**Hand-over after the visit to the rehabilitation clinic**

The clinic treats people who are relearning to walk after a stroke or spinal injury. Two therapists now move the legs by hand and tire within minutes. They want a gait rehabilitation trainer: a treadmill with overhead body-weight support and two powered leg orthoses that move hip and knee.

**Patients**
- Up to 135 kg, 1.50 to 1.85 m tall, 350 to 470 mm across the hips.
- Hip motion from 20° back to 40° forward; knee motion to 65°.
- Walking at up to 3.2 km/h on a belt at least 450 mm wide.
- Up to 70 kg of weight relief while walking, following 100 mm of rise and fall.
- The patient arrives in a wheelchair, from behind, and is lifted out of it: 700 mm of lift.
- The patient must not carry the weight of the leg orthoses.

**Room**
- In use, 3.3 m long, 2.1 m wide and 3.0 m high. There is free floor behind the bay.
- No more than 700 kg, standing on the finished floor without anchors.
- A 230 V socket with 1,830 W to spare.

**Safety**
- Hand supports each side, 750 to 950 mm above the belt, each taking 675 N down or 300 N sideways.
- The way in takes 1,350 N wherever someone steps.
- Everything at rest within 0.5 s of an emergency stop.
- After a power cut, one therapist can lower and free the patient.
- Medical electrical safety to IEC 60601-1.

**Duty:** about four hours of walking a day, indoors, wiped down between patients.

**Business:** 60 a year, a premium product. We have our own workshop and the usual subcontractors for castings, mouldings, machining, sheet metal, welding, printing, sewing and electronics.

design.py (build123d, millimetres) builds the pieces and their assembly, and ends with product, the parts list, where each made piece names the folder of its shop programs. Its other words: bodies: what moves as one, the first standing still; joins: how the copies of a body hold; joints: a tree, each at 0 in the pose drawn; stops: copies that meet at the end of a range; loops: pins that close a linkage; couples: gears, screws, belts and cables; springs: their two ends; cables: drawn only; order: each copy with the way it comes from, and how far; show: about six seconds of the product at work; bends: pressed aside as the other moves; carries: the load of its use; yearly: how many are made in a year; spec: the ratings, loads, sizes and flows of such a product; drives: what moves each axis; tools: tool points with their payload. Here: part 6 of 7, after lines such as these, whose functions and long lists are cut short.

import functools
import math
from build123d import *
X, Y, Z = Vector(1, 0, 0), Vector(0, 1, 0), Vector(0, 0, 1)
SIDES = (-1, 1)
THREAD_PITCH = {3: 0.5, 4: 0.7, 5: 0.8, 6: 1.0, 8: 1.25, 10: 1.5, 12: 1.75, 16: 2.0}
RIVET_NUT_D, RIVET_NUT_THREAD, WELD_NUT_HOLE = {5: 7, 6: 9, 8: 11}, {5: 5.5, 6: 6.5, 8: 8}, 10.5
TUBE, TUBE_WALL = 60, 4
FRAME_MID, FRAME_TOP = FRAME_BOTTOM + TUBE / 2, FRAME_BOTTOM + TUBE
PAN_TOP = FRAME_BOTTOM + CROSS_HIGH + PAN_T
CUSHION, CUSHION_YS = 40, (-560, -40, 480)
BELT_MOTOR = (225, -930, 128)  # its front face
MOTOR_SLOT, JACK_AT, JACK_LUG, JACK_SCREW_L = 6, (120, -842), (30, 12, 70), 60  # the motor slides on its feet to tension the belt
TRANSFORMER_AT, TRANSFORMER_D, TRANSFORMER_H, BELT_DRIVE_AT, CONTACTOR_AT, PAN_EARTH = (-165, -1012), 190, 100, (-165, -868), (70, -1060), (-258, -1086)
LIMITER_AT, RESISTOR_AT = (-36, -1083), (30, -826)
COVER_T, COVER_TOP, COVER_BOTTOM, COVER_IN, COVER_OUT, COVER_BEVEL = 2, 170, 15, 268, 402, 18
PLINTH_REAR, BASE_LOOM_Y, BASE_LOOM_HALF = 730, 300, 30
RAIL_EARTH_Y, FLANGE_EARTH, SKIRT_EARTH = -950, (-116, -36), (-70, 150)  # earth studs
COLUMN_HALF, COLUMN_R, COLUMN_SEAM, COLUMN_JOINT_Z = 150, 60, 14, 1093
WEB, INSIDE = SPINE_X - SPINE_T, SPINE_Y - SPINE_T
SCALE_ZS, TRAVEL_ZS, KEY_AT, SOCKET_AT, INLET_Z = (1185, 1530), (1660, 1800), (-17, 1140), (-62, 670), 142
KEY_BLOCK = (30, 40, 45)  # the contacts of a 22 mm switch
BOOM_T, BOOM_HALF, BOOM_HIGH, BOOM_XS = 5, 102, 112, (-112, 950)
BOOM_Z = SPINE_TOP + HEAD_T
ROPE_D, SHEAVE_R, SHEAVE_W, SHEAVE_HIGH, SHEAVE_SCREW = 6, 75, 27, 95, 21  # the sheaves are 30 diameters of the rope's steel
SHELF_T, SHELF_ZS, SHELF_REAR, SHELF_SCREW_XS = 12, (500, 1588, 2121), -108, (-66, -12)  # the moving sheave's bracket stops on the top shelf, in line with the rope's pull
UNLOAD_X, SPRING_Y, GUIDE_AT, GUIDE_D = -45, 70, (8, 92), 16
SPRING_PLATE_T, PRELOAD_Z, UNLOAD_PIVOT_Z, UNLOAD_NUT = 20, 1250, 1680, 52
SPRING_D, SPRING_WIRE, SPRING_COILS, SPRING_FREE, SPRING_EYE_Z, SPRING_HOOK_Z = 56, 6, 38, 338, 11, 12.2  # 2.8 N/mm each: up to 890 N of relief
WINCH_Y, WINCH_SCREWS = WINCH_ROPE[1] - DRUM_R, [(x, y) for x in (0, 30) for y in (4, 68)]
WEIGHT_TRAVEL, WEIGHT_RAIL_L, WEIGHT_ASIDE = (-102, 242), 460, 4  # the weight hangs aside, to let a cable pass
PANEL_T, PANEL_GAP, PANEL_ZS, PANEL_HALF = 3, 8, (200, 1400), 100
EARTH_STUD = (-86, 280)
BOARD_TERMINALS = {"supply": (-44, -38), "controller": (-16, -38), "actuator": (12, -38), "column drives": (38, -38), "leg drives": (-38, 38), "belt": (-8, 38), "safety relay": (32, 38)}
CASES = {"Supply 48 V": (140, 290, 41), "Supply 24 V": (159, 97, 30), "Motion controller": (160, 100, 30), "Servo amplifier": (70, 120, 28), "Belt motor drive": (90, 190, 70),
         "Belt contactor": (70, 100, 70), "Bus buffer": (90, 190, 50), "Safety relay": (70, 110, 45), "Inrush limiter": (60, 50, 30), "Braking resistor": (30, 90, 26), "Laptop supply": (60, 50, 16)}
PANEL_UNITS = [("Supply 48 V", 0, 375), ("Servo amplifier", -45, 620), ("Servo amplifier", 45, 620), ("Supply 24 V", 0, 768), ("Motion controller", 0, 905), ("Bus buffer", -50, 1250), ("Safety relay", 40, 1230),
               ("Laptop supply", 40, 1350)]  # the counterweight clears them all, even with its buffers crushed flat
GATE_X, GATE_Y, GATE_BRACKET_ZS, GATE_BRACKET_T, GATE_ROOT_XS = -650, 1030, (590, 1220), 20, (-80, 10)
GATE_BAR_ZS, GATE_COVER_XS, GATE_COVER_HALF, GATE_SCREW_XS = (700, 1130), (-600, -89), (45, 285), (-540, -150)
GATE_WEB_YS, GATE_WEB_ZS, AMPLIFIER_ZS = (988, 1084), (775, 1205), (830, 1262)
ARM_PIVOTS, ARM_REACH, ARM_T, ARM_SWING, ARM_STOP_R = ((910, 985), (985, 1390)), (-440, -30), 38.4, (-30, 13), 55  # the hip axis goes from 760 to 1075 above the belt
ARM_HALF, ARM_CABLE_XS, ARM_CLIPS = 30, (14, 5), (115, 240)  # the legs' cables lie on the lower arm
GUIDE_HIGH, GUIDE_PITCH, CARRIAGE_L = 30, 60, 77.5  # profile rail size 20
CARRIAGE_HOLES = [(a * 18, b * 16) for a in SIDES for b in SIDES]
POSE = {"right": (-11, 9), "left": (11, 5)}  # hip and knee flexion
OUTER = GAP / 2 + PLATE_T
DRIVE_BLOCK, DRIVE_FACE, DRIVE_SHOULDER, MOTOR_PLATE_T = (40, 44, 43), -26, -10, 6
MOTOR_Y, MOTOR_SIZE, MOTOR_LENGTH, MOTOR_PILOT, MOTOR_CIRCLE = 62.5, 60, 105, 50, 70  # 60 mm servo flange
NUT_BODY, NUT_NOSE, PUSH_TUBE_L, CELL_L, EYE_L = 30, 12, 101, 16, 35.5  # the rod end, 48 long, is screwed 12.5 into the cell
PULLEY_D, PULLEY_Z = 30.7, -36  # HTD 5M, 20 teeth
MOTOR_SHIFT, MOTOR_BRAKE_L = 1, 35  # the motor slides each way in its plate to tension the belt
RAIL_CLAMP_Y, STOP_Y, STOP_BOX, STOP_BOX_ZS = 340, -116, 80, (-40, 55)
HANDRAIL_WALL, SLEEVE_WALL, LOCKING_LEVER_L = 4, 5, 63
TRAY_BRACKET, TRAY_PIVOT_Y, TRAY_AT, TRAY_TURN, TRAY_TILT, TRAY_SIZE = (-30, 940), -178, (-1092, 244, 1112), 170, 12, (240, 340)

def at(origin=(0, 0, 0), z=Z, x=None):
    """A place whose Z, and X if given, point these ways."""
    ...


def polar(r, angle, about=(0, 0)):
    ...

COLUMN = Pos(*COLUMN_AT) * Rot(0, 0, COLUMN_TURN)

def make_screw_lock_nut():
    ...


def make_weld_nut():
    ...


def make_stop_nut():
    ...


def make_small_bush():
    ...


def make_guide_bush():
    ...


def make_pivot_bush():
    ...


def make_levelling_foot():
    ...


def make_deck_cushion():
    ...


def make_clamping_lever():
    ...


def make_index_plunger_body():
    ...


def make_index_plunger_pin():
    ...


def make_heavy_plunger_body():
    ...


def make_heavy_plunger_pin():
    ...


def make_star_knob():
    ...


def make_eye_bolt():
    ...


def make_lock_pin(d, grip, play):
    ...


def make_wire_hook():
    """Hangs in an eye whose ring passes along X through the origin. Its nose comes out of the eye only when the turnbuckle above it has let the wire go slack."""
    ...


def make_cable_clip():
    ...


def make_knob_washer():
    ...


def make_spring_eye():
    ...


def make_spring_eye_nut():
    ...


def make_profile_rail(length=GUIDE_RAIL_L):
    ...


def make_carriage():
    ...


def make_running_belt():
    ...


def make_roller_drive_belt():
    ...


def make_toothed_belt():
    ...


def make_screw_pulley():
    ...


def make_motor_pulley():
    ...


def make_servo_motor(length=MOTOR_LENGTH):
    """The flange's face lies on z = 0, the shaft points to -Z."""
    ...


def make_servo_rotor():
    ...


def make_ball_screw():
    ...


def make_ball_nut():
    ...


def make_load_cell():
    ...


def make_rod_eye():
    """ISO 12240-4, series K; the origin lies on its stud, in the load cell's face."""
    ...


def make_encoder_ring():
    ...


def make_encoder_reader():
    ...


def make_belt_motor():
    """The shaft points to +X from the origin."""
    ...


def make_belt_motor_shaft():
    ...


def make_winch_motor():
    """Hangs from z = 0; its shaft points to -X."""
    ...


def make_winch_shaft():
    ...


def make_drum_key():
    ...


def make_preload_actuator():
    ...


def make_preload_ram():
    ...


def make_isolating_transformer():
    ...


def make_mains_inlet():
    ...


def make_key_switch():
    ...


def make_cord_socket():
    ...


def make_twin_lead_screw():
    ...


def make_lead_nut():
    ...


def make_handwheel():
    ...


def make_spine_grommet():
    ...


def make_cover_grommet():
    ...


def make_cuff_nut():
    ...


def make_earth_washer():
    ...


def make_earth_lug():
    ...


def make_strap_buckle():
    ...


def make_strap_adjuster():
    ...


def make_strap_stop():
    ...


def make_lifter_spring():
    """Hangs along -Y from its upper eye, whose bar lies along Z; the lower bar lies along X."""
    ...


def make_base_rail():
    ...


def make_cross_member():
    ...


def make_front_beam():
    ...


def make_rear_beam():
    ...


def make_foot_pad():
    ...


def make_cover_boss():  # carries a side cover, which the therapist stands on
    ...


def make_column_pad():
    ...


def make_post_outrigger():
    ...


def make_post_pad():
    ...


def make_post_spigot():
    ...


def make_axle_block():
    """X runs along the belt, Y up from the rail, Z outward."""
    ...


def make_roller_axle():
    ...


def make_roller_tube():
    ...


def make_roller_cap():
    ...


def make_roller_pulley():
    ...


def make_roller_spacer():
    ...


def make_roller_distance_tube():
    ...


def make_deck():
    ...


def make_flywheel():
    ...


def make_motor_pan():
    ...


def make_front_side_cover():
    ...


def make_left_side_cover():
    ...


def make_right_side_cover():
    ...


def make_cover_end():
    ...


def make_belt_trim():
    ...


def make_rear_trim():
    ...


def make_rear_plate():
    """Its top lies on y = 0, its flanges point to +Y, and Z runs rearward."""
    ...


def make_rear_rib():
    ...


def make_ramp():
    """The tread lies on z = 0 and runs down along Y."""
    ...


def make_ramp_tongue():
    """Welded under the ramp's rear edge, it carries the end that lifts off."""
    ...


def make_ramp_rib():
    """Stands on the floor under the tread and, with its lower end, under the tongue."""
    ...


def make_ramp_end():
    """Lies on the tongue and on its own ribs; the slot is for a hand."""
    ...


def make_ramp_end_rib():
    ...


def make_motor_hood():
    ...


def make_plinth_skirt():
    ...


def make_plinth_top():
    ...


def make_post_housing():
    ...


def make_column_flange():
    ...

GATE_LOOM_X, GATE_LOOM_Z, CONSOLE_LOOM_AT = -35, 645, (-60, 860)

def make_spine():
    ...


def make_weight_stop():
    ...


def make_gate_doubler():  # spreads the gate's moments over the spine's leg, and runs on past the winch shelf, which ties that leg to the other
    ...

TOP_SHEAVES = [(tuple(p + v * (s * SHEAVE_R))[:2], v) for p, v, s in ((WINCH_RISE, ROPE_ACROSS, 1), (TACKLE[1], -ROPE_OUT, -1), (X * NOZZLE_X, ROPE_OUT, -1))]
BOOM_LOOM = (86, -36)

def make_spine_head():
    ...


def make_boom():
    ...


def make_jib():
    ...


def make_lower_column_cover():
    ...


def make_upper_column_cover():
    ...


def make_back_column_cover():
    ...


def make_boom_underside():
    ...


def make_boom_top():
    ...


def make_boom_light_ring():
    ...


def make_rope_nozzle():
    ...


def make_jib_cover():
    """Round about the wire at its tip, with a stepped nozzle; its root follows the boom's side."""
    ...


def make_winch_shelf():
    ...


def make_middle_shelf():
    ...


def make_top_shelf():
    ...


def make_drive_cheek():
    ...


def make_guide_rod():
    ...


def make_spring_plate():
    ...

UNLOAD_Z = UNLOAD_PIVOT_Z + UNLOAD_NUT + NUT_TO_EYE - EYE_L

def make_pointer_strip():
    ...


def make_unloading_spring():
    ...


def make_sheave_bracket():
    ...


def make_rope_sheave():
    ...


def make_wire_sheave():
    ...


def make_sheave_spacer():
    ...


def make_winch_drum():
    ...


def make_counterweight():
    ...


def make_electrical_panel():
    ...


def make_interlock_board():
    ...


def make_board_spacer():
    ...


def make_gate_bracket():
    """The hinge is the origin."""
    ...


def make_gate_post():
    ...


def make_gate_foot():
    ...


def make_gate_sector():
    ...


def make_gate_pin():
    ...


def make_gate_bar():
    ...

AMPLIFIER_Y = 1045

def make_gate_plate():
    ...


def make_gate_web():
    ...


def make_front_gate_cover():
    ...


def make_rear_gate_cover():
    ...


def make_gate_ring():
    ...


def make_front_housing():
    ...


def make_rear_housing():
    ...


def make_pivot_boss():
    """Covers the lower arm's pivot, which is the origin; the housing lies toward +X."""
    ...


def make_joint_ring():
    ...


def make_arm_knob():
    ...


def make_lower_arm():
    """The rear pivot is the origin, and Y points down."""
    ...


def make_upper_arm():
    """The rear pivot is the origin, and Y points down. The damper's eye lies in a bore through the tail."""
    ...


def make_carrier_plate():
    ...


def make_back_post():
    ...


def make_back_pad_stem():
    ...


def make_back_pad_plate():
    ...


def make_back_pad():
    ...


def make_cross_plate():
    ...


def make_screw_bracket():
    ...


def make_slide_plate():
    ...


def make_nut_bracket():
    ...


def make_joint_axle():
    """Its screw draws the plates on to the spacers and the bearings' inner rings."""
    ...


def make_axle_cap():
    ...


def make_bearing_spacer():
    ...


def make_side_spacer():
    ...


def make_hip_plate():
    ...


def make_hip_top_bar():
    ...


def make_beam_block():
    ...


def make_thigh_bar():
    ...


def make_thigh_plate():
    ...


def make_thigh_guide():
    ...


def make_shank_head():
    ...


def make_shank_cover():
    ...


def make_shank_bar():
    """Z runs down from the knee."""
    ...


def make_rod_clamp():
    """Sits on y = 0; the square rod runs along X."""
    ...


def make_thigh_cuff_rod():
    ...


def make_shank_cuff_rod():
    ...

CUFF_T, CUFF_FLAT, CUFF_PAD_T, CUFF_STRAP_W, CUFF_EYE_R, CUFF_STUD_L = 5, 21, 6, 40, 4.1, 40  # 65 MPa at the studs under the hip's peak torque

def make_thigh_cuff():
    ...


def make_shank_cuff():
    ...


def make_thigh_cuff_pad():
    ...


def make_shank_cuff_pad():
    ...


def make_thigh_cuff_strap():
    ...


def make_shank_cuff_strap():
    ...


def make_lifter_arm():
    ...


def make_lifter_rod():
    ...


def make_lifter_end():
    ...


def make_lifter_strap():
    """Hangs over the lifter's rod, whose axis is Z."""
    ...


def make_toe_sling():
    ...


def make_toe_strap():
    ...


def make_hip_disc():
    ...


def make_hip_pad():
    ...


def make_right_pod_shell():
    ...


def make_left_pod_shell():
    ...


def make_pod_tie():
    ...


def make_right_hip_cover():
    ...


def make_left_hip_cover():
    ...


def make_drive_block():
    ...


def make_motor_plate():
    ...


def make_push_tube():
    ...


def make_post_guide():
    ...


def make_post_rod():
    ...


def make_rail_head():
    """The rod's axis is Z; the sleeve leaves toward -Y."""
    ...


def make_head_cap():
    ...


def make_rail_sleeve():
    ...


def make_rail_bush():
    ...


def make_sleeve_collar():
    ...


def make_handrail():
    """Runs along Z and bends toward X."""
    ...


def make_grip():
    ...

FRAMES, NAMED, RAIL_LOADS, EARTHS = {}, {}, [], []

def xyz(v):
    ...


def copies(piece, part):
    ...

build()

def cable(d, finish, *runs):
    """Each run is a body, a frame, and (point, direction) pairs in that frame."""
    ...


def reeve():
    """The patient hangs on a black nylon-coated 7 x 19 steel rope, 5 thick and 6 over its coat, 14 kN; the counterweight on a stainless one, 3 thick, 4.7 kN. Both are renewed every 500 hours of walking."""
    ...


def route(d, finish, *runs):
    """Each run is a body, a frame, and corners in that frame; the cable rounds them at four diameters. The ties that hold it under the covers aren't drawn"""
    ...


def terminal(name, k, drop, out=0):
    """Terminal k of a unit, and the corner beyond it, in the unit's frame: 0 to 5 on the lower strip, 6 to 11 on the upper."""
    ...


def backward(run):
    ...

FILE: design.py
def wire_column():
    panel, black, grey = FRAMES["panel"], "black rubber", "grey plastic"
    supply, winch_amplifier, unloading_amplifier, low_supply, controller, buffer, relay, laptop_supply = range(len(PANEL_UNITS))
    yellow = "#e8c81e plastic"  # the stop circuit

    def unit_end(index, k, drop=36, out=0):
        return ("frame", FRAMES["panel", index], *terminal(PANEL_UNITS[index][0], k, drop, out))

    def board_end(name, drop):
        x, y = BOARD_TERMINALS[name]
        return ("frame", FRAMES["board"], (x, y + math.copysign(4, y), 6), (x, y + math.copysign(drop, y), 6))

    def lane(*corners):
        return ("frame", panel, *corners)

    def column(*corners):
        return ("frame", COLUMN, *corners)

    def base_run(dy):
        """From under the column, beneath the right cover, to the motor pan."""
        return ("frame", Location(), (-440, BASE_LOOM_Y + dy, 72), (dy - 377, BASE_LOOM_Y + dy, 72), (dy - 377, 215, 108), (dy - 377, -720, 108))

    def floor(*corners):
        return ("frame", Location(), *corners)

    (tx, ty), (ex, ey) = TRANSFORMER_AT, PAN_EARTH
    drive_end = lambda k, drop: ("frame", FRAMES["Belt motor drive"], *terminal("Belt motor drive", k, drop))
    contactor_end = lambda k, drop: ("frame", FRAMES["Belt contactor"], *terminal("Belt contactor", k, drop))
    inlet = 28 - COLUMN_HALF
    limiter_end = lambda k, drop, out: ("frame", FRAMES["Inrush limiter"], *terminal("Inrush limiter", k, drop, out))
    route(9, black, column((inlet, 0, INLET_Z), (-30, 0, INLET_Z + 20), (-30, 0, 50), (200, 20, 50)), base_run(-10), floor((-387, ty - 12, 108), (-300, ty - 12, 140), (-270, ty - 16, 186), (-52, ty - 16, 186)), backward(limiter_end(5, 0, 50)))
    route(9, black, limiter_end(1, 0, 40), floor((*polar(TRANSFORMER_D / 2, -30, TRANSFORMER_AT), PAN_TOP + 64)))
    pan_lug, rail_lug, skirt_lug, flange_lug, _ = [("frame", frame, (0, -9, 3.4), (0, -28, 3.4)) for frame in EARTHS]
    route(4, "#9ac41c plastic", pan_lug, floor((-278, ty - 30, PAN_TOP + 10), (-278, RAIL_EARTH_Y, FRAME_TOP + 3.4)), backward(rail_lug))
    route(4, "#9ac41c plastic", column((inlet, -8, INLET_Z + 8), (-70, -20, INLET_Z + 8)), backward(flange_lug))
    route(4, "#9ac41c plastic", skirt_lug, column((-75, -42, SKIRT_EARTH[1])), backward(flange_lug))
    route(9, black, unit_end(supply, 0, 50), column((-16, 12, 170), (-16, 12, 62), (200, 32, 62)), base_run(0), floor((-377, ty, 108), (tx - TRANSFORMER_D / 2, ty, 108)))
    route(4, "#9ac41c plastic", column((inlet, 8, INLET_Z + 8), (-80, 30, INLET_Z + 8), (50, 86, 190)), lane((EARTH_STUD[0], EARTH_STUD[1] - 36, 18), (EARTH_STUD[0], EARTH_STUD[1] - 26, PANEL_T + 3.4), (EARTH_STUD[0], EARTH_STUD[1] - 9, PANEL_T + 3.4)))
    route(4, "#9ac41c plastic", column((inlet, -8, INLET_Z + 8), (-30, -12, INLET_Z + 24), (-30, -12, 40), (200, 10, 40)), base_run(-17), floor((-394, ty - 10, 122), (ex - 16, ty - 10, 122), (ex, ey + 32, PAN_TOP + 3.4), (ex, ey + 9, PAN_TOP + 3.4)))
    route(6, black, floor((tx + 40, ty - 40, PAN_TOP + TRANSFORMER_H), (tx + 60, ty - 55, 192), (-35, CONTACTOR_AT[1] - 20, 188)), backward(contactor_end(6, 50)))
    route(6, black, contactor_end(11, 50), floor((-45, -1010, 190), (BELT_DRIVE_AT[0] + 88, BELT_DRIVE_AT[1] - 20, 190)), drive_end(0, 0)[:3])
    route(5, yellow, board_end("belt", 34), lane((113, 1112, 15), (113, 180, 15)), column((-7, 0, 150), (-7, 0, 56), (200, 54, 56)), base_run(16), floor((-361, -812, 108), (-290, -812, 160), (-30, -812, 160)), backward(drive_end(4, 44)))
    route(5, yellow, drive_end(2, 36), floor((-30, -890, 192), (-20, -1020, 192)), backward(contactor_end(9, 36)))
    route(6, black, drive_end(3, 60), floor((BELT_MOTOR[0] - 215, BELT_MOTOR[1] + 75, 150), (BELT_MOTOR[0] - 215, BELT_MOTOR[1] + 48, BELT_MOTOR[2] + 20)))
    route(6, black, contactor_end(0, 30), floor((150, -1020, 196), (BELT_MOTOR[0] - 215, BELT_MOTOR[1] - 75, 186), (BELT_MOTOR[0] - 215, BELT_MOTOR[1] - 48, BELT_MOTOR[2] + 20)))
    route(6, black, contactor_end(5, 24), floor((120, -1020, 192), (100, RESISTOR_AT[1], 192), (100, RESISTOR_AT[1], PAN_TOP + 14), (RESISTOR_AT[0] + CASES["Braking resistor"][1] / 2, RESISTOR_AT[1], PAN_TOP + 14)))
    route(6, grey, unit_end(controller, 5, 24), lane((108, 838, 27), (108, 180, 27)), column((-14, -12, 160), (-14, -12, 74), (200, 44, 74)), base_run(9),
          floor((-368, -800, 108), (-20, -800, 150), (-20, -848, 140)), backward(drive_end(5, 24)))
    route(6, black, unit_end(supply, 5, 26), lane((96, 211, 38), (96, 702, 27)), backward(unit_end(low_supply, 5, 24)))
    route(6, "red plastic", unit_end(supply, 4, 40), lane((84, 197, 26), (84, 540, 25)), backward(unit_end(unloading_amplifier, 5, 26)))
    route(6, "red plastic", unit_end(supply, 2, 30), lane((-84, 207, 38), (-84, 540, 25)), backward(unit_end(winch_amplifier, 0, 26)))
    route(4, "red plastic", unit_end(low_supply, 0, 18), lane((-90, 708, 27), (-90, 844, 27)), backward(unit_end(controller, 0, 18)))
    route(4, "red plastic", unit_end(low_supply, 1, 26), lane((-96, 700, 16), (-96, 975, 15)), backward(board_end("supply", 26)))
    route(5, grey, unit_end(controller, 2, 28), lane((-103, 834, 36), (-103, 965, 15)), backward(board_end("controller", 36)))
    route(5, yellow, board_end("column drives", 30), lane((89, 972, 15), (89, 690, 15), (89, 690, 42), (40, 540, 42)), backward(unit_end(unloading_amplifier, 1, 22, 6)))
    route(5, yellow, unit_end(unloading_amplifier, 0, 30), backward(unit_end(winch_amplifier, 5, 30)))
    route(5, grey, unit_end(controller, 6, 20, 10), lane((-88, 968, 52), (-88, 700, 52)), backward(unit_end(winch_amplifier, 7, 22, 10)))
    route(5, grey, unit_end(winch_amplifier, 11, 20), backward(unit_end(unloading_amplifier, 6, 20)))
    route(9, "red plastic", unit_end(supply, 6, 30, 6), lane((-112, 543, 34), (-112, 1125, 30)), backward(unit_end(buffer, 2, 36)))
    route(7, yellow, board_end("safety relay", 30), backward(unit_end(relay, 1, 34)))
    route(4, yellow, unit_end(relay, 0, 24, 6), lane((-4, 1130, 50), (-4, 990, 50)), backward(unit_end(controller, 8, 16, 12)))
    route(4, grey, unit_end(controller, 11, 18, 8), lane((20, 966, 68), (14, 772, 68)), column((-60, -58, 772), (-113, -34, 795), (-113, -10, 795), (-113, -10, SHELF_ZS[0] + SHELF_T + 220)))
    route(8, black, unit_end(winch_amplifier, 2, 36, 12), column((58, 100, 531), (58, 100, 300), (20, 70, 250), (0, WINCH_Y, 250)))
    route(6, black, board_end("actuator", 30), lane((6, 966, 60), (0, 760, 60)), column((-60, -50, 760), (-113, -24, 780), (-113, 0, 780), (-113, 0, SHELF_ZS[0] + SHELF_T + 220)))
    route(5, yellow, unit_end(relay, 5, 30), column((30, -66, KEY_AT[1]), (KEY_AT[0], -66, KEY_AT[1]), (KEY_AT[0], KEY_BLOCK[2] - COLUMN_HALF, KEY_AT[1])))
    route(6, "white plastic", unit_end(relay, 3, 56), lane((105, 1126, 44), (105, SOCKET_AT[1], 44)), column((20, -66, SOCKET_AT[1]), (SOCKET_AT[0], -66, SOCKET_AT[1]), (SOCKET_AT[0], 34 - COLUMN_HALF, SOCKET_AT[1])))
    socket, side_y, motor_x = MOTOR_LENGTH + MOTOR_BRAKE_L + DRIVE_FACE + 8, 6 - INSIDE, UNLOAD_X - MOTOR_Y
    route(8, black, unit_end(unloading_amplifier, 3, 40, 14), lane((66, 527, 62), (66, 1290, 62)), column((40, side_y, 1350), (40, side_y, 1640), (motor_x, side_y, 1640), (motor_x, -64, 1720), (motor_x, -64, UNLOAD_PIVOT_Z + socket + 40)),
          ("frame", FRAMES["frame", "unloading"], (0, MOTOR_Y, socket + 40), (0, MOTOR_Y, socket)))
    route(3, grey, ("unloading", COLUMN, (UNLOAD_X - 13, 0, UNLOAD_Z - CELL_L / 2), (UNLOAD_X - 50, -10, UNLOAD_Z - 30)), ("frame", FRAMES["frame", "unloading"], (20, MOTOR_Y + 20, socket + 20), (7, MOTOR_Y, socket - 4)))
    spot, along = TOP_SHEAVES[2]
    load_pin = ("frame", COLUMN * at((*spot, BOOM_Z + BOOM_T), Z, along), (-110, -88, 24), (0, -88, SHEAVE_HIGH), (0, -43, SHEAVE_HIGH))
    route(5, grey, unit_end(controller, 4, 34), lane((98, 828, 38), (98, 1180, 38)), column((88, -107, 1340), (88, -100, 2300), (*BOOM_LOOM, 2400), (*BOOM_LOOM, BOOM_Z + 50), (190, -80, BOOM_Z + 28)), load_pin)

    def amplifier(s, level, n, drop):
        return ("gate", FRAMES["amplifier", s, AMPLIFIER_ZS[level]], *terminal("Servo amplifier", n, drop))

    def to_gate(dx, dz, lift):
        """Through the grommets, down and up a loop that has slack for the gate's half turn, and along the lower bar."""
        x, z, top = GATE_LOOM_X + dx, GATE_LOOM_Z + dz, GATE_BAR_ZS[0] + TUBE / 2 + 10 + lift
        return (column((56, 66, z), (x, 66, z), (x, 230, z)), floor((-585 + lift, 775, z), (-570 + lift, 790, 380), (-570 + lift, 905, 380)),
                ("gate", Location(), (-610, 945, top), (-610, GATE_Y - lift, top), (-OUTER - 22, GATE_Y - lift, top)))

    for d, finish, start, dz, k in ((9, "red plastic", [unit_end(supply, 1, 44), lane((-104, 193, 26), (-104, 520, 26))], -4, 0), (6, grey, [unit_end(controller, 1, 40), lane((-108, 822, 44), (-108, 740, 44))], 5, 2)):
        route(d, finish, *start, *to_gate(0, dz, dz), amplifier(-1, 0, 5 - k, 0)[:3])
        lane_y = GATE_Y + 34 + dz
        for s in SIDES:
            route(d, finish, amplifier(s, 0, k + 1, 28), ("gate", Location(), (s * 72, lane_y, 760), (s * 72, lane_y, 1150)), backward(amplifier(s, 1, k + 1, 40)))
        route(d, finish, amplifier(-1, 0, 4 - k, 14), ("gate", Location(), (-56, lane_y, 735), (-56, lane_y, 620), (56, lane_y, 620)), backward(amplifier(1, 0, k, 40)))
    lane_y = GATE_Y + 21
    route(4, yellow, board_end("leg drives", 24), lane((-104, 1102, 20), (-104, 1070, 56), (-104, 740, 56)), *to_gate(6, 1.5, 12), ("gate", Location(), (-66, GATE_Y - 12, 770), (-66, GATE_Y - 12, 905)), backward(amplifier(-1, 0, 11, 22)))
    for s in SIDES:
        route(4, yellow, amplifier(s, 0, 8, 22), ("gate", Location(), (s * 72, lane_y, 925), (s * 72, lane_y, 1335)), backward(amplifier(s, 1, 8, 20)))
    route(4, yellow, amplifier(-1, 1, 6, 20), ("gate", Location(), (-48, 1090, 1434), (48, 1090, 1434)), backward(amplifier(1, 1, 11, 20)))
    x, z = CONSOLE_LOOM_AT
    route(6, black, unit_end(controller, 3, 44, 14), lane((60, 818, 70)), column((-40, -60, z), (x, -70, z), (x, -215, z)),
          ("frame", FRAMES["tray"], (20, 215, -190), (0, 215, 10), (0, TRAY_SIZE[1] / 2 - 6, 10)))
    route(4, "red plastic", unit_end(buffer, 5, 24), lane((0, 1138, 30), (0, 1170, 13), (0, 1300, 13), (20, 1308, 13)), unit_end(laptop_supply, 0)[:3])
    route(4, black, unit_end(laptop_supply, 5, 22), lane((90, 1310, 13), (90, 1150, 26), (90, 1110, 66), (90, z + 20, 66)), column((-20, -68, z + 14), (x + 5, -76, z - 2), (x + 5, -215, z - 2)),
          ("frame", FRAMES["tray"], (12, 215, -190), (-8, 215, 10), (-8, TRAY_SIZE[1] / 2 - 6, 10)))
    coil = [column((x, -185, 780), (x, -200, 520)), ("frame", FRAMES["handset"], (0, -600, 11), (0, -220, 11))]
    route(5, "white plastic", unit_end(controller, 3, 52, 14), lane((50, 810, 70)), column((-40, -50, z - 6), (x, -70, z - 6), (x, -185, z - 6)), *coil, ("frame", FRAMES["handset"], (0, -167, 11)))
    route(14, "white plastic", *coil)  # the coiled stretch of the handset's cord
    coil = [("frame", COLUMN, ((70, -215, 715), (1, 0.1, 0.5))), ("frame", Location(), ((-640, 110, 920), (0.4, -0.6, 0.7))), ("right handrail", FRAMES["stop box"], ((-50, 110, -50), (0.2, -0.4, 1)))]
    cable(6, "white plastic", ("frame", COLUMN, ((SOCKET_AT[0], -COLUMN_HALF - 22, SOCKET_AT[1]), -Y)), *coil, ("right handrail", FRAMES["stop box"], ((0, STOP_BOX / 2 + 6, 36), -Y), ((0, 15, 36), -Y)))
    cable(16, "white plastic", *coil)  # the coiled stretch of the stop button's cord


def wire_leg(s):
    side, out = ("right", 1) if s < 0 else ("left", -1)
    beam, lower = [(body, FRAMES[body]) for body in (f"{side} hip beam", f"{side} lower thigh")]
    socket, (pivot_y, pivot_z) = MOTOR_LENGTH + DRIVE_FACE + 8, ARM_PIVOTS[0]

    def plug(joint, rise):
        return (f"{side} {joint} drive", FRAMES[f"{side} {joint}", "drive"], (0, MOTOR_Y, socket + rise), (0, MOTOR_Y, socket))

    def to_hip(level, x, dz):
        """From an amplifier, between the gate's plates, along the lower arm and under the cross plate."""
        start = ("gate", FRAMES["amplifier", s, AMPLIFIER_ZS[level]], *terminal("Servo amplifier", 5 if s < 0 else 0, 30, 16))
        y = AMPLIFIER_Y - 5 + dz
        return (start, ("gate", Location(), (s * 68, 998, AMPLIFIER_ZS[level] - 83 + (60, -20)[level]), (s * 68, 998, pivot_z + (-60, 70)[level]), (s * 72, y, pivot_z + dz), (s * x, y, pivot_z + dz), (s * x, y - 30, pivot_z + 68), (s * x, pivot_y, pivot_z + 68)),
                ("lower arm", Location(), (s * x, pivot_y - 90, pivot_z + 29), (s * x, 640, pivot_z + 17)), ("pelvis", Location(), (s * (x + 38), 540, 1010), (s * (x + 38), 380, 1065 + dz), (s * 130, 320, 1030 + dz)))

    hose = [(*beam, (-106, 66, -out * 44), (20, 72, -out * 41), (125, 66, -out * 41)), (*lower, (125, 430, -out * 10), (110, 380, 0), (110, 336, 0))]
    route(8, "#d5d7da plastic", *to_hip(0, ARM_CABLE_XS[0], -9), (*beam, (-330, -50, -out * 56), (-104, -50, -out * 56)), plug("hip", 44))
    route(8, "#d5d7da plastic", *to_hip(1, ARM_CABLE_XS[1], 1), (*beam, (-330, -30, -out * 46), (-200, 60, -out * 45)), *hose, (*lower, (128, 300, out * 24), (128, 255, out * 40), (120, 80, out * 40)), plug("knee", 46))
    route(18, "black rubber", *hose)
    for joint, owner, corners in (("hip", beam, [(-60, -30, out * 42), (-110, -46, out * 36)]), ("knee", lower, [(50, 56, out * 43), (105, 70, out * 36)])):
        drive = (f"{side} {joint} drive", FRAMES[f"{side} {joint}", "drive"])
        route(3, "black rubber", (owner[0], FRAMES[f"{side} {joint}", "reader"], (0, 0, 10), (0, 0, 14)), (*owner, *corners), (*drive, (14, MOTOR_Y + 12, socket + 10), (5, MOTOR_Y + 5, socket - 4)))
        route(3, "black rubber", (f"{side} {joint} rod", FRAMES[f"{side} {joint}", "rod"], (0, 13, NUT_BODY + PUSH_TUBE_L + CELL_L / 2), (0, 34, NUT_BODY + PUSH_TUBE_L)), (*drive, (0, 36, socket + 20), (0, MOTOR_Y - 7, socket - 4)))


reeve()
wire_column()
for hand in SIDES:
    wire_leg(hand)

# ---------------------------------------------------------------- Pieces

STEEL, SHEET, FREE_STEEL, STAINLESS = "mild steel S235", "steel DC01", "steel C45", "stainless steel 304"
ALU, ALU_SHEET = "aluminium 6061-T6", "aluminium 5052-H32"
WHITE, GREY, DARK, ORANGE = "white paint", "#8d9bb0 paint", "#3a3d44 paint", "#f08a1c plastic"
MADE = {
    (STEEL, DARK): ["Cover boss", "Foot pad", "Base rail", "Cross member", "Front beam", "Rear beam", "Column pad", "Post outrigger", "Post pad", "Post spigot", "Motor pan", "Jack lug", "Sheave pad", "Jib", "Wire cheek", "Hanger beam", "Hanger boss", "Hanger bar", "Gate post", "Gate foot", "Gate sector", "Gate bar", "Gate plate", "Gate web"],
    (STEEL, WHITE): ["Counterweight", "Weight stop", "Gate doubler", "Column flange", "Spine", "Spine head", "Gate bracket", "Rail post"],
    (STEEL, "zinc steel"): ["Roller tube", "Roller distance tube", "Roller spacer", "Bearing spacer", "Side spacer", "Sheave spacer", "Sheave bracket", "Winch shelf", "Middle shelf", "Top shelf", "Drive cheek", "Axle cap", "Pelvic plate"],
    (FREE_STEEL, "zinc steel"): ["Flywheel"],
    (STAINLESS, "stainless steel"): ["Thigh cuff rod", "Shank cuff rod", "Joint axle", "Arm axle", "Gate pin", "Lifter rod", "Shank bar", "Shank cover", "Pelvic stem"],
    (FREE_STEEL, "chrome"): ["Post rod"],
    ("structural steel S355", "black paint"): ["Handrail"],
    ("structural steel S355", DARK): ["Boom"],
    ("hardened shaft steel", "ground steel"): ["Guide rod", "Roller axle", "Trunnion pin"],
    ("spring steel", "blackened steel"): ["Unloading spring"],
    (SHEET, WHITE): ["Front side cover", "Left side cover", "Right side cover", "Cover end", "Plinth skirt", "Plinth top", "Back column cover", "Winch door", "Panel door", "Rope door", "Front gate cover", "Rear gate cover"],
    (SHEET, GREY): ["Lower column cover", "Upper column cover"],
    (ALU_SHEET, "black paint"): ["Thigh cuff", "Shank cuff"],
    (ALU_SHEET, DARK): ["Rear plate", "Ramp", "Ramp rib", "Ramp tongue", "Ramp end", "Ramp end rib"],
    (ALU, DARK): ["Rear rib"],
    (ALU_SHEET, WHITE): ["Tray", "Right hip guard", "Left hip guard"],
    (ALU_SHEET, "aluminium"): ["Electrical panel", "Pointer strip"],
    (ALU, "aluminium"): ["Axle block", "Roller cap", "Roller pulley", "Spring plate", "Winch drum", "Drive block", "Motor plate", "Push tube", "Pod tie", "Thigh bar", "Thigh plate", "Thigh guide", "Shank head",
                         "Lifter arm", "Lifter end", "Hip top bar", "Nut bracket", "Screw bracket", "Slide plate", "Back pad stem", "Back pad plate", "Pelvic stem guide", "Back post", "Post guide", "Rail bush"],
    (ALU, "black paint"): ["Stop box", "Rod clamp", "Grip cap", "Arm knob"],
    (ALU, WHITE): ["Upper arm", "Lower arm", "Carrier plate", "Cross plate", "Hip plate", "Beam block", "Hip disc", "Rail head", "Rail sleeve", "Sleeve collar", "Post foot", "Tray bracket", "Tray arm", "Tray post"],
    ("acetal (POM)", "white plastic"): ["Rope sheave", "Wire sheave"],
    (ALU, GREY): ["Rope nozzle"],
    ("acetal (POM)", "black plastic"): ["Rope fairlead"],
    ("acrylic", "black plastic"): ["Head cap"],
    ("acrylic", ORANGE): ["Belt trim", "Rear trim", "Boom light ring", "Joint ring"],
    ("ABS V0", "white plastic"): ["Motor hood", "Hood guard"],
    ("ABS", "white plastic"): ["Post housing", "Boom top", "Front housing", "Rear housing", "Left pod shell", "Right pod shell", "Left hip cover", "Right hip cover"],
    ("ABS", "#8d9bb0 plastic"): ["Boom underside", "Boom light cover"],
    ("PA12", WHITE): ["Jib cover", "Pivot boss"],
    ("resin", "#f08a1c paint"): ["Gate ring"],
    ("plywood", "black paint"): ["Deck"],
    ("foam", "black rubber"): ["Back pad", "Pelvic pad", "Groin pad", "Hip pad", "Thigh cuff pad", "Shank cuff pad"],
    ("fabric", "black plastic"): ["Vest", "Drop loop", "Suspension strap", "Vest belt", "Groin strap", "Groin tab", "Pelvic belt", "Thigh cuff strap", "Shank cuff strap", "Lifter strap", "Toe sling", "Toe strap"],
    ("FR4", "green plastic"): ["Interlock board"],
}
SOFT = MADE["fabric", "black plastic"][1:]  # fabric and webbing have a plastic coat, and wipe clean


def thread(male, d, start, end, pitch=None):
    return {"male": male, "d": d, "pitch": pitch or THREAD_PITCH[d], "from": xyz(start), "to": xyz(end)}


def stud(d, length, pitch=None):
    return thread(True, d, (0, 0, 0), (0, 0, -length), pitch)


def unit(name, material, finish, grams, *threads, **more):
    return {"bought": name, "material": material, "finish": finish, "grams": grams, **({"threads": list(threads)} if threads else {}), **more}


SERVO = "servo motor 48 V 660 W, 1.27 N m, 5000 rpm, 60 flange, with absolute encoder"
BRAKED_SERVO = "servo motor 48 V 400 W, 1.27 N m, 3000 rpm, 60 flange, with absolute encoder and 2 N m spring-applied brake"
BALL_SCREW = "ball screw and nut 16 x 4, with an end collar, nut with M26 x 1.5 nose, 7 kN"
LEAD_SCREW = "lead screw set Tr12 x 3, left and right hand, with two bronze nuts"
TREAD_MOTOR = "treadmill dc motor 180 V 550 W, 1500 rpm, with tachometer"
WINCH = "worm gear motor 48 V 200 W, 80 N m, with brake, encoder and push-to-engage hand shaft"
ACTUATOR = "electric linear actuator 24 V, 6000 N, 5 mm/s, stroke 320, with end switches and potentiometer"
GUIDE = "profile rail and carriage 20, standard, 280 long, 17.8 kN"
WEIGHT_GUIDE = f"profile rail and carriage 20, standard, {WEIGHT_RAIL_L} long, 17.8 kN"
PLUNGER = "index plunger M12 x 1.5, pin 6, travel 7.5, spring 6 to 18 N"
HEAVY_PLUNGER = "index plunger M16 x 1.5, hardened pin 10, travel 10.5, spring 10 to 38 N"
STOP_BUTTON = "emergency stop button, 90 mushroom, latching, two break contacts 24 V 3 A"
DAMPER = "hydraulic snubber 28, stroke 60, eyes 10, free to 60 mm/s, then throttled to 5 mm/s, 8 kN"  # 380 and 30 mm/s at the hips
BOUGHT = {
    "Stop nut": {"bought": "ISO7040 M12"},
    "Screw lock nut": {"bought": "ISO4035 M12x1"},
    "Keeper nut": {"bought": "ISO7040 M6"},
    "Keeper sleeve": unit("round spacer 6.2 x 8 x 30", "steel", "zinc steel", 5),
    "Motor nut": {"bought": "ISO4032 M5"},
    "Jack screw": {"bought": f"ISO4017 M8x{JACK_SCREW_L}"},
    "Jack nut": {"bought": "ISO4032 M8"},
    "Small bush": unit("flanged plain bush 8 x 10 x 7.5, PTFE lined", "steel", "bronze", 3),
    "Guide bush": unit("flanged plain bush 16 x 18 x 17, PTFE lined", "steel", "bronze", 8),
    "Pivot bush": unit("flanged plain bush 20 x 23 x 11.5, PTFE lined", "steel", "bronze", 12),
    "Trunnion bush": unit("flanged plain bush 12 x 14 x 9, PTFE lined", "steel", "bronze", 4),
    "Trunnion washer": unit("large washer ISO 7093 5.3 x 15 x 1.2", "steel", "zinc steel", 1.5),
    "Gate shim": unit("shim ring 20 x 28 x 1, steel, DIN 988", "spring steel", "bright steel", 2.4),
    "Levelling foot": unit("levelling foot 56, M10 x 30, 8 kN", "steel", "black plastic", 110, thread(True, 10, (0, 0, 14), (0, 0, 45))),
    "Deck cushion": unit("rubber buffer 40 x 40, stud M8 x 23 and thread M8", "rubber", "black rubber", 90, stud(8, 23), thread(False, 8, (0, 0, CUSHION), (0, 0, CUSHION - 10))),
    "Clamping lever": unit("adjustable clamping lever M6 x 16, lever 45", "zinc", "black paint", 35, stud(6, 16)),
    "Index plunger body": unit(PLUNGER, "steel", "zinc steel", 20, thread(True, 12, (0, 0, 0), (0, 0, 22), 1.5)),
    "Index plunger pin": unit(PLUNGER, "steel", "black plastic", 16),
    "Heavy plunger body": unit(HEAVY_PLUNGER, "steel", "zinc steel", 38, thread(True, 16, (0, 0, 0), (0, 0, 26), 1.5)),
    "Heavy plunger pin": unit(HEAVY_PLUNGER, "steel", "black plastic", 36),
    "Index plunger spacer": unit("round spacer 12.2 x 18 x 10", "steel", "zinc steel", 11),
    "Heavy plunger spacer": unit("round spacer 16.2 x 22 x 6", "steel", "zinc steel", 8),
    "Star knob": unit("star knob 38, M8 x 35", "PA6", "black plastic", 35, stud(8, 35)),
    "Eye bolt": unit("eye bolt DIN 580 M8", "steel", "zinc steel", 55, stud(8, 13)),
    "Spring eye": unit("eye bolt DIN 444 M10 x 40", "steel 8.8", "zinc steel", 42, stud(10, 40 - SPRING_EYE_Z)),
    "Spring eye nut": {"bought": "ISO4032 M10"},
    "Profile rail": unit(GUIDE, "bearing steel", "ground steel", 620),
    "Carriage": unit(GUIDE, "bearing steel", "ground steel", 300, *[thread(False, 5, (x, y, GUIDE_HIGH), (x, y, GUIDE_HIGH - 7)) for x, y in CARRIAGE_HOLES]),
    "Weight rail": unit(WEIGHT_GUIDE, "bearing steel", "ground steel", 1020),
    "Weight carriage": unit(WEIGHT_GUIDE, "bearing steel", "ground steel", 300, *[thread(False, 5, (x, y, GUIDE_HIGH), (x, y, GUIDE_HIGH - 7)) for x, y in CARRIAGE_HOLES]),
    "Running belt": unit("treadmill belt 500 x 3020, two-ply", "rubber", "#34353b plastic", 3400, flexible=True),
    "Roller drive belt": unit("poly-V belt 8 PJ 625, polyester cord", "rubber", "black rubber", 42, flexible=True),
    "Toothed belt": unit("timing belt HTD 5M, 9 wide, 225 long", "rubber", "black rubber", 7, flexible=True),
    "Screw pulley": unit("timing pulley HTD 5M, 20 teeth, 9 mm belt, bore 10", "aluminium", "aluminium", 32, thread(False, 4, (5, 0, 4), (11, 0, 4))),
    "Motor pulley": unit("timing pulley HTD 5M, 20 teeth, 9 mm belt, bore 14, without flanges", "aluminium", "aluminium", 30, thread(False, 4, (7, 0, 4), (13, 0, 4))),
    "Servo motor": unit(SERVO, "aluminium and steel", "black paint", 1200),
    "Servo rotor": unit(SERVO, "steel", "bright steel", 100),
    "Braked servo motor": unit(BRAKED_SERVO, "aluminium and steel", "black paint", 1650),
    "Braked servo rotor": unit(BRAKED_SERVO, "steel", "bright steel", 100),
    "Ball screw": unit(BALL_SCREW, "bearing steel", "bright steel", 250, thread(True, 12, (0, 0, PULLEY_Z), (0, 0, DRIVE_FACE + 2), 1)),
    "Ball nut": unit(BALL_SCREW, "bearing steel", "grey steel", 170, thread(True, 26, (0, 0, NUT_BODY), (0, 0, NUT_BODY + NUT_NOSE), 1.5)),
    "Load cell": unit("in-line load cell 3 kN, M10, 10 V bridge", "stainless steel", "stainless steel", 65, stud(10, 11), thread(False, 10, (0, 0, CELL_L), (0, 0, CELL_L - 13))),
    "Rod eye": unit("rod end M10, male, right-hand, bore 10, PTFE lined, 14 kN", "steel", "zinc steel", 54, thread(True, 10, (0, 0, EYE_L - 19), (0, 0, EYE_L - 48))),
    "Jam nut": {"bought": "ISO4035 M10"},
    "Encoder ring": unit("magnetic encoder ring 58 x 46, 17 bit, self-adhesive", "steel", "black plastic", 12),
    "Encoder reader": unit("magnetic encoder read head 5 V, BiSS", "aluminium", "black plastic", 12),
    "Belt motor": unit(TREAD_MOTOR, "steel", "black paint", 9100),
    "Belt motor shaft": unit(TREAD_MOTOR, "steel", "bright steel", 380),
    "Winch motor": unit(WINCH, "aluminium and steel", "grey paint", 7600, *[thread(False, 8, (x, y - WINCH_Y, 0), (x, y - WINCH_Y, -16)) for x, y in WINCH_SCREWS]),
    "Winch shaft": unit(WINCH, "steel", "bright steel", 580),
    "Winch hand shaft": unit(WINCH, "steel", "bright steel", 100),
    "Preload actuator": unit(ACTUATOR, "aluminium and zinc", "aluminium", 2300),
    "Preload ram": unit(ACTUATOR, "stainless steel", "chrome", 1000, thread(False, 10, (0, 0, 0), (0, 0, -20))),
    "Rope load pin": unit("load measuring pin 12 x 38, M12 end, 5 kN, 10 V bridge", "stainless steel", "stainless steel", 85, thread(True, 12, (0, 0, -36), (0, 0, -55))),
    "Supply 48 V": unit("enclosed power supply 48 V 32 A 1500 W, medical, with fan", "aluminium", "aluminium", 2000),
    "Supply 24 V": unit("enclosed power supply 24 V 6.5 A 150 W, medical", "aluminium", "aluminium", 480),
    "Laptop supply": unit("isolated dc converter 36 to 60 V in, 20 V 75 W out, with input fuse", "aluminium", "aluminium", 110),
    "Motion controller": unit("real-time motion controller 24 V 15 W, EtherCAT, with bridge, potentiometer and encoder inputs", "aluminium", "#2b4f8a paint", 450),
    "Servo amplifier": unit("servo amplifier 48 V, 20 A, 40 A peak, EtherCAT, with brake output and two-channel safe torque off", "aluminium", "black paint", 300),
    "Belt motor drive": unit("four-quadrant dc motor drive 230 V in, 180 V 5 A out, with enable input", "aluminium", "aluminium", 900),
    "Belt contactor": unit("enclosed safety contactor 230 V 12 A, two make poles and a 220 V dc break pole, 24 V coil, with mirror contact", "PA6", "grey plastic", 480),
    "Bus buffer": unit("capacitor buffer 48 V 0.1 F with brake chopper, 54 V, 1500 W peak, and its 150 W resistor", "aluminium", "aluminium", 1100),
    "Safety relay": unit("two-channel safety relay 24 V, PL e, force-guided, one instant contact and three 6 A contacts delayed 0.3 s, cross-fault detection, monitored start", "PA6", "#e8c81e plastic", 280),
    "Isolating transformer": unit("toroidal isolating transformer 230 V 2000 VA, medical, with thermal fuse", "copper and steel", "black plastic", 14000),
    "Mains inlet": unit("IEC C14 inlet with switch and two 10 A time-lag fuses, snap-in", "PA6", "black plastic", 40),
    "Key switch": unit("key switch head M22 x 1, off - on - sprung start", "brass", "black paint", 45, thread(True, 22, (0, 0, 0), (0, 0, -16), 1)),
    "Key contact block": unit("contact block for a 22 key switch, 24 V 3 A, three contacts, with mounting ring", "PA6", "grey plastic", 45, thread(False, 22, (0, 0, -COVER_T), (0, 0, -COVER_T - 16), 1)),
    "Cord socket": unit("circular socket M16 x 1, 4 poles, with its plug", "brass", "white plastic", 30, thread(True, 16, (0, 0, 0), (0, 0, -34), 1)),
    "Stop switch": unit(STOP_BUTTON, "PC", "#f2d21b plastic", 140),
    "Stop mushroom": unit(STOP_BUTTON, "PC", "#d8261c plastic", 60),
    "Twin lead screw": unit(LEAD_SCREW, "steel", "bright steel", 520),
    "Lead nut": unit(LEAD_SCREW, "bronze", "bronze", 85),
    "Handwheel": unit("handwheel 88 with grip, bore 8", "PA6", "black plastic", 110, thread(False, 4, (4, 0, 8), (12, 0, 8))),
    "Rope terminal": unit("swaged stud terminal M12 for 6 mm rope", "stainless steel", "stainless steel", 75, stud(12, 66)),
    "Hanger plug": unit("ribbed tube plug 60 x 40", "LDPE", "black plastic", 14),
    "Bar plug": unit("ribbed rubber tube plug 25", "rubber", "black rubber", 3),
    "Spine grommet": unit("snap-in cable grommet for a 24 hole in 5 sheet, bore 20", "rubber", "black rubber", 2),
    "Cover grommet": unit("snap-in cable grommet for a 24 hole in 2 sheet, bore 20", "rubber", "black rubber", 2),
    "Cuff nut": {"bought": "ISO4032 M5"},
    "Cuff stud": unit("self-clinching flush-head stud M5 x 40", "steel", "zinc steel", 5, thread(True, 5, (0, 0, -CUFF_T - 1), (0, 0, -CUFF_STUD_L))),
    "Earth washer": unit("serrated lock washer DIN 6798 A 5.3", "spring steel", "zinc steel", 0.3),
    "Earth lug": unit("crimp ring terminal M5, 1.5 to 2.5 mm2", "copper", "zinc steel", 1),
    "Weld nut": unit("hexagon weld nut DIN 929 M8", "steel", "bright steel", 6, thread(False, 8, (0, 0, 0), (0, 0, 6.5))),
    "Drum key": unit("parallel key DIN 6885 A 8 x 7 x 50", "steel C45", "bright steel", 21),
    "Parking pin": unit("ball lock pin 10 x 60, T handle, stainless, 43 kN double shear", "stainless steel", "stainless steel", 60),
    "Wire hook": unit("safety hook with hand turnbuckle M6 for 3 mm wire, 50 take-up, captive ends, 5 kN", "stainless steel", "stainless steel", 140),
    "Cable clip": unit("self-adhesive snap-in cable clip for four 8 cables", "PA6", "white plastic", 2),
    "Knob washer": unit("large washer ISO 7093 8.4 x 24 x 2", "steel", "zinc steel", 6),
    "Locking lever": unit("adjustable clamping lever M10 x 63, thread 15 long, lever 63", "zinc", "black paint", 108, thread(True, 10, (0, 0, 15 - LOCKING_LEVER_L), (0, 0, -LOCKING_LEVER_L))),
    "Snap hook": unit("screw-gate snap clip with a cam buckle for 40 webbing, 12 kN", "steel", "chrome", 115),
    "Strap buckle": unit("cam buckle clip for 40 webbing, 2.5 kN", "zinc", "black paint", 38),
    "Strap adjuster": unit("cam buckle clip for 20 webbing", "zinc", "chrome", 20),
    "Strap stop": unit("push-on retaining clip for a 12 shaft", "spring steel", "blackened steel", 0.8),
    "Lifter spring": unit("extension spring 2 x 16 x 74 with a cam buckle clip for 20 webbing at each end, 2 N/mm", "stainless steel", "stainless steel", 70),
    "Grip": unit("foam rubber grip sleeve 35 x 42 x 320", "rubber", "black rubber", 60),
    "Hanger pad": unit("rubber grip sleeve 25 x 42 x 80", "rubber", "black rubber", 45),
    "Board spacer": unit("round spacer 3.2 x 6 x 6", "PA6", "white plastic", 0.2),
    "Laptop": unit("laptop computer 15 inch, 20 V 65 W", "aluminium", "#7c8494 plastic", 1800),
    "Handset": unit("six-key pendant handset 24 V, with spring clip", "ABS", "white plastic", 190),
    "Weight buffer": unit("cellular polyurethane buffer 25 x 40, stud M6 x 16", "rubber", "black rubber", 20, stud(6, 16)),
    "Fall damper": unit(DAMPER, "steel", "black paint", 380),
    "Fall damper rod": unit(DAMPER, "steel", "chrome", 80),
    "Damper spacer": unit("round spacer 10.2 x 16 x 15.5", "steel", "zinc steel", 14),
    "Inrush limiter": unit("inrush current limiter 230 V 10 A, 15 ohm with bypass relay and thermal fuse", "PA6", "grey plastic", 90),
    "Braking resistor": unit("braking resistor 10 ohm 100 W, aluminium case, with leads", "aluminium", "aluminium", 120),
    "Edge guard": unit("self-adhesive rubber edge grommet strip for 2 sheet, 210 long", "rubber", "black rubber", 8),
    "Earth nut": {"bought": "ISO4032 M5"},
    "Harness buckle": unit("quick-release adjustable buckle clip for 40 webbing, 9 kN", "aluminium", "black paint", 55),
    "Rail pin": unit("ball lock pin 12, for 80 of work, short T handle, stainless, 62 kN double shear", "stainless steel", "stainless steel", 100),
}
STANDARDS = {"Cap screw": "ISO4762", "Button screw": "ISO7380", "Countersunk screw": "ISO10642", "Set screw": "ISO4026", "Dowel": "ISO2338"}


def entry(name):
    kind, _, size = name.rpartition(" ")
    for (material, finish), names in MADE.items():
        if name in names:
            return {"folder": name.lower().replace(" ", "_"), "material": material, "finish": finish, **({"flexible": True} if name in SOFT else {})}
    if kind in STANDARDS:
        return {"bought": f"{STANDARDS[kind]} {size}", "finish": "stainless steel"}
    if kind == "Rivet nut":
        d, length = map(int, size[1:].split("x"))
        return unit(f"blind rivet nut M{d}, sunk head, steel", "steel", "zinc steel", round(0.006 * (RIVET_NUT_D[d] ** 2 - d ** 2) * length, 1), thread(False, d, (0, 0, RIVET_NUT_THREAD[d] - length), (0, 0, -length)))
    if kind == "Standoff":
        length = int(size[3:])
        return unit(f"male-female hexagon standoff M5 x {length} + 6, 8 across flats", "steel", "zinc steel", round(0.42 * length), stud(5, 6), thread(False, 5, (0, 0, length), (0, 0, max(1, length - 10))))
    if name.endswith(" ring") and name.startswith("Bearing"):
        code = name.split()[1]
        return unit("angular contact ball bearing 7001, 12 x 28 x 8", "bearing steel", "bright steel", 10) if code == "7001" else {"bought": f"BEARING {code}"}
    return BOUGHT[name]


# One stride: hip and knee flexion at heel strike, foot flat, mid stance, heel off, toe off and mid swing
GAIT = [(22, 4), (10, 14), (-4, 8), (-15, 8), (-4, 40), (20, 58)]


def stride():
    frames = []
    for k in range(2 * len(GAIT)):
        move = {"belt": 240 * (k + 1), "pelvic lift": 3 + k % 3, "unloading": 4 * (k % 3)}
        for side, phase in (("right", 4), ("left", 1)):
            hip, knee = GAIT[(k + phase) % len(GAIT)]
            move.update({f"{side} hip": hip - POSE[side][0], f"{side} knee": knee - POSE[side][1]})
        frames.append({"move": move, "seconds": 0.4, "steady": True})
    return [{"move": {"winch": -40, "preload": -40, "pelvic lift": 4}, "seconds": 1.2}, *frames]


if __name__ == "__main__":
    assembly = Compound(children=[
        *copies("Base rail", make_base_rail()),  # Base rail
        *copies("Cross member", make_cross_member()),  # Cross member
        *copies("Front beam", make_front_beam()),  # Front beam
        *copies("Rear beam", make_rear_beam()),  # Rear beam
        *copies("Column pad", make_column_pad()),  # Column pad
        *copies("Post outrigger", make_post_outrigger()),  # Post outrigger
        *copies("Post pad", make_post_pad()),  # Post pad
        *copies("Post spigot", make_post_spigot()),  # Post spigot
        *copies("Cover boss", make_cover_boss()),  # Cover boss
        *copies("Foot pad", make_foot_pad()),  # Foot pad
        *copies("Levelling foot", make_levelling_foot()),  # Levelling foot
        *copies("Motor pan", make_motor_pan()),  # Motor pan
        *copies("Isolating transformer", make_isolating_transformer()),  # Isolating transformer
        *copies("Earth washer", make_earth_washer()),  # Earth washer
        *copies("Earth lug", make_earth_lug()),  # Earth lug
        *copies("Belt motor", make_belt_motor()),  # Belt motor
        *copies("Belt motor shaft", make_belt_motor_shaft()),  # Belt motor shaft
        *copies("Flywheel", make_flywheel()),  # Flywheel
        *copies("Deck cushion", make_deck_cushion()),  # Deck cushion
        *copies("Deck", make_deck()),  # Deck
        *copies("Running belt", make_running_belt()),  # Running belt
        *copies("Roller tube", make_roller_tube()),  # Roller tube
        *copies("Roller cap", make_roller_cap()),  # Roller cap
        *copies("Roller distance tube", make_roller_distance_tube()),  # Roller distance tube
        *copies("Roller pulley", make_roller_pulley()),  # Roller pulley
        *copies("Roller axle", make_roller_axle()),  # Roller axle
        *copies("Roller spacer", make_roller_spacer()),  # Roller spacer
        *copies("Roller drive belt", make_roller_drive_belt()),  # Roller drive belt
        *copies("Axle block", make_axle_block()),  # Axle block
        *copies("Belt trim", make_belt_trim()),  # Belt trim
        *copies("Rear plate", make_rear_plate()),  # Rear plate
        *copies("Rear rib", make_rear_rib()),  # Rear rib
        *copies("Rear trim", make_rear_trim()),  # Rear trim
        *copies("Front side cover", make_front_side_cover()),  # Front side cover
        *copies("Right side cover", make_right_side_cover()),  # Right side cover
        *copies("Cover end", make_cover_end()),  # Cover end
        *copies("Left side cover", make_left_side_cover()),  # Left side cover
        *copies("Motor hood", make_motor_hood()),  # Motor hood
        *copies("Ramp", make_ramp()),  # Ramp
        *copies("Ramp rib", make_ramp_rib()),  # Ramp rib
        *copies("Ramp tongue", make_ramp_tongue()),  # Ramp tongue
        *copies("Ramp end", make_ramp_end()),  # Ramp end
        *copies("Ramp end rib", make_ramp_end_rib()),  # Ramp end rib
        *copies("Post housing", make_post_housing()),  # Post housing
        *copies("Plinth skirt", make_plinth_skirt()),  # Plinth skirt
        *copies("Column flange", make_column_flange()),  # Column flange
        *copies("Spine", make_spine()),  # Spine
        *copies("Spine head", make_spine_head()),  # Spine head
        *copies("Gate doubler", make_gate_doubler()),  # Gate doubler
        *copies("Gate bracket", make_gate_bracket()),  # Gate bracket

        *copies("Weight stop", make_weight_stop()),  # Weight stop
        *copies("Weld nut", make_weld_nut()),  # Weld nut
        *copies("Mains inlet", make_mains_inlet()),  # Mains inlet
        *copies("Electrical panel", make_electrical_panel()),  # Electrical panel
        *copies("Board spacer", make_board_spacer()),  # Board spacer
        *copies("Interlock board", make_interlock_board()),  # Interlock board
        *copies("Wire sheave", make_wire_sheave()),  # Wire sheave
        *copies("Sheave spacer", make_sheave_spacer()),  # Sheave spacer
        *copies("Stop nut", make_stop_nut()),  # Stop nut
        *copies("Profile rail", make_profile_rail()),  # Profile rail
        *copies("Carriage", make_carriage()),  # Carriage
        *copies("Counterweight", make_counterweight()),  # Counterweight
        *copies("Eye bolt", make_eye_bolt()),  # Eye bolt
        *copies("Winch shelf", make_winch_shelf()),  # Winch shelf
        *copies("Guide rod", make_guide_rod()),  # Guide rod
        *copies("Winch motor", make_winch_motor()),  # Winch motor
        *copies("Winch shaft", make_winch_shaft()),  # Winch shaft
        *copies("Drum key", make_drum_key()),  # Drum key
        *copies("Winch drum", make_winch_drum()),  # Winch drum
        *copies("Preload actuator", make_preload_actuator()),  # Preload actuator
        *copies("Preload ram", make_preload_ram()),  # Preload ram
        *copies("Spring plate", make_spring_plate()),  # Spring plate
        *copies("Spring eye", make_spring_eye()),  # Spring eye
        *copies("Spring eye nut", make_spring_eye_nut()),  # Spring eye nut
        *copies("Guide bush", make_guide_bush()),  # Guide bush
        *copies("Middle shelf", make_middle_shelf()),  # Middle shelf
        *copies("Drive cheek", make_drive_cheek()),  # Drive cheek
        *copies("Small bush", make_small_bush()),  # Small bush
        *copies("Drive block", make_drive_block()),  # Drive block
        *copies("Ball screw", make_ball_screw()),  # Ball screw
        *copies("Ball nut", make_ball_nut()),  # Ball nut
        *copies("Screw lock nut", make_screw_lock_nut()),  # Screw lock nut
        *copies("Motor plate", make_motor_plate()),  # Motor plate
        *copies("Servo motor", make_servo_motor()),  # Servo motor
        *copies("Servo rotor", make_servo_rotor()),  # Servo rotor
        *copies("Screw pulley", make_screw_pulley()),  # Screw pulley
        *copies("Motor pulley", make_motor_pulley()),  # Motor pulley
        *copies("Toothed belt", make_toothed_belt()),  # Toothed belt
        *copies("Push tube", make_push_tube()),  # Push tube
        *copies("Load cell", make_load_cell()),  # Load cell
        *copies("Unloading spring", make_unloading_spring()),  # Unloading spring
        *copies("Sheave bracket", make_sheave_bracket()),  # Sheave bracket
        *copies("Rope sheave", make_rope_sheave()),  # Rope sheave
        *copies("Pointer strip", make_pointer_strip()),  # Pointer strip
        *copies("Top shelf", make_top_shelf()),  # Top shelf
        *copies("Boom", make_boom()),  # Boom
        *copies("Boom underside", make_boom_underside()),  # Boom underside
        *copies("Boom light ring", make_boom_light_ring()),  # Boom light ring
        *copies("Rope nozzle", make_rope_nozzle()),  # Rope nozzle
        *copies("Jib", make_jib()),  # Jib
        *copies("Jib cover", make_jib_cover()),  # Jib cover
        *copies("Plinth top", make_plinth_top()),  # Plinth top
        *copies("Lower column cover", make_lower_column_cover()),  # Lower column cover
        *copies("Upper column cover", make_upper_column_cover()),  # Upper column cover
        *copies("Spine grommet", make_spine_grommet()),  # Spine grommet
        *copies("Back column cover", make_back_column_cover()),  # Back column cover
        *copies("Cover grommet", make_cover_grommet()),  # Cover grommet
        *copies("Boom top", make_boom_top()),  # Boom top
        *copies("Key switch", make_key_switch()),  # Key switch
        *copies("Cord socket", make_cord_socket()),  # Cord socket
        *copies("Gate post", make_gate_post()),  # Gate post
        *copies("Gate foot", make_gate_foot()),  # Gate foot
        *copies("Gate sector", make_gate_sector()),  # Gate sector
        *copies("Gate bar", make_gate_bar()),  # Gate bar
        *copies("Gate plate", make_gate_plate()),  # Gate plate
        *copies("Gate web", make_gate_web()),  # Gate web
        *copies("Pivot bush", make_pivot_bush()),  # Pivot bush
        *copies("Gate pin", make_gate_pin()),  # Gate pin
        *copies("Axle cap", make_axle_cap()),  # Axle cap
        *copies("Heavy plunger body", make_heavy_plunger_body()),  # Heavy plunger body
        *copies("Heavy plunger pin", make_heavy_plunger_pin()),  # Heavy plunger pin
        *copies("Upper arm", make_upper_arm()),  # Upper arm
        *copies("Joint axle", make_joint_axle()),  # Joint axle
        *copies("Front housing", make_front_housing()),  # Front housing
        *copies("Rear housing", make_rear_housing()),  # Rear housing
        *copies("Lower arm", make_lower_arm()),  # Lower arm
        *copies("Arm knob", make_arm_knob()),  # Arm knob
        *copies("Cable clip", make_cable_clip()),  # Cable clip
        *copies("Pivot boss", make_pivot_boss()),  # Pivot boss
        *copies("Joint ring", make_joint_ring()),  # Joint ring
        *copies("Front gate cover", make_front_gate_cover()),  # Front gate cover
        *copies("Gate ring", make_gate_ring()),  # Gate ring
        *copies("Rear gate cover", make_rear_gate_cover()),  # Rear gate cover
        *copies("Back post", make_back_post()),  # Back post
        *copies("Carrier plate", make_carrier_plate()),  # Carrier plate
        *copies("Wire hook", make_wire_hook()),  # Wire hook
        *copies("Parking pin", make_lock_pin(10, 60, 0.04)),  # Parking pin
        *copies("Cross plate", make_cross_plate()),  # Cross plate
        *copies("Shank head", make_shank_head()),  # Shank head
        *copies("Bearing spacer", make_bearing_spacer()),  # Bearing spacer
        *copies("Encoder ring", make_encoder_ring()),  # Encoder ring
        *copies("Side spacer", make_side_spacer()),  # Side spacer
        *copies("Shank bar", make_shank_bar()),  # Shank bar
        *copies("Shank cover", make_shank_cover()),  # Shank cover
        *copies("Clamping lever", make_clamping_lever()),  # Clamping lever
        *copies("Thigh guide", make_thigh_guide()),  # Thigh guide
        *copies("Thigh plate", make_thigh_plate()),  # Thigh plate
        *copies("Encoder reader", make_encoder_reader()),  # Encoder reader
        *copies("Rod eye", make_rod_eye()),  # Rod eye
        *copies("Beam block", make_beam_block()),  # Beam block
        *copies("Hip top bar", make_hip_top_bar()),  # Hip top bar
        *copies("Hip plate", make_hip_plate()),  # Hip plate
        *copies("Thigh bar", make_thigh_bar()),  # Thigh bar
        *copies("Index plunger body", make_index_plunger_body()),  # Index plunger body
        *copies("Index plunger pin", make_index_plunger_pin()),  # Index plunger pin
        *copies("Left pod shell", make_left_pod_shell()),  # Left pod shell
        *copies("Pod tie", make_pod_tie()),  # Pod tie
        *copies("Right pod shell", make_right_pod_shell()),  # Right pod shell
        *copies("Right hip cover", make_right_hip_cover()),  # Right hip cover
        *copies("Hip disc", make_hip_disc()),  # Hip disc
        *copies("Hip pad", make_hip_pad()),  # Hip pad
        *copies("Rod clamp", make_rod_clamp()),  # Rod clamp
        *copies("Thigh cuff rod", make_thigh_cuff_rod()),  # Thigh cuff rod
        *copies("Thigh cuff", make_thigh_cuff()),  # Thigh cuff
        *copies("Cuff nut", make_cuff_nut()),  # Cuff nut
        *copies("Thigh cuff pad", make_thigh_cuff_pad()),  # Thigh cuff pad
        *copies("Strap buckle", make_strap_buckle()),  # Strap buckle
        *copies("Thigh cuff strap", make_thigh_cuff_strap()),  # Thigh cuff strap
        *copies("Shank cuff rod", make_shank_cuff_rod()),  # Shank cuff rod
        *copies("Shank cuff", make_shank_cuff()),  # Shank cuff
        *copies("Shank cuff pad", make_shank_cuff_pad()),  # Shank cuff pad
        *copies("Shank cuff strap", make_shank_cuff_strap()),  # Shank cuff strap
        *copies("Lifter arm", make_lifter_arm()),  # Lifter arm
        *copies("Lifter rod", make_lifter_rod()),  # Lifter rod
        *copies("Lifter spring", make_lifter_spring()),  # Lifter spring
        *copies("Strap adjuster", make_strap_adjuster()),  # Strap adjuster
        *copies("Lifter strap", make_lifter_strap()),  # Lifter strap
        *copies("Strap stop", make_strap_stop()),  # Strap stop
        *copies("Toe sling", make_toe_sling()),  # Toe sling
        *copies("Toe strap", make_toe_strap()),  # Toe strap
        *copies("Lifter end", make_lifter_end()),  # Lifter end
        *copies("Slide plate", make_slide_plate()),  # Slide plate
        *copies("Left hip cover", make_left_hip_cover()),  # Left hip cover
        *copies("Twin lead screw", make_twin_lead_screw()),  # Twin lead screw
        *copies("Lead nut", make_lead_nut()),  # Lead nut
        *copies("Nut bracket", make_nut_bracket()),  # Nut bracket
        *copies("Screw bracket", make_screw_bracket()),  # Screw bracket
        *copies("Handwheel", make_handwheel()),  # Handwheel
        *copies("Back pad stem", make_back_pad_stem()),  # Back pad stem
        *copies("Back pad plate", make_back_pad_plate()),  # Back pad plate
        *copies("Back pad", make_back_pad()),  # Back pad
        *copies("Knob washer", make_knob_washer()),  # Knob washer
        *copies("Star knob", make_star_knob()),  # Star knob
        *copies("Post rod", make_post_rod()),  # Post rod
        *copies("Post guide", make_post_guide()),  # Post guide
        *copies("Rail head", make_rail_head()),  # Rail head
        *copies("Head cap", make_head_cap()),  # Head cap
        *copies("Rail sleeve", make_rail_sleeve()),  # Rail sleeve
        *copies("Rail bush", make_rail_bush()),  # Rail bush
        *copies("Sleeve collar", make_sleeve_collar()),  # Sleeve collar
        *copies("Handrail", make_handrail()),  # Handrail
        *copies("Grip", make_grip()),  # Grip
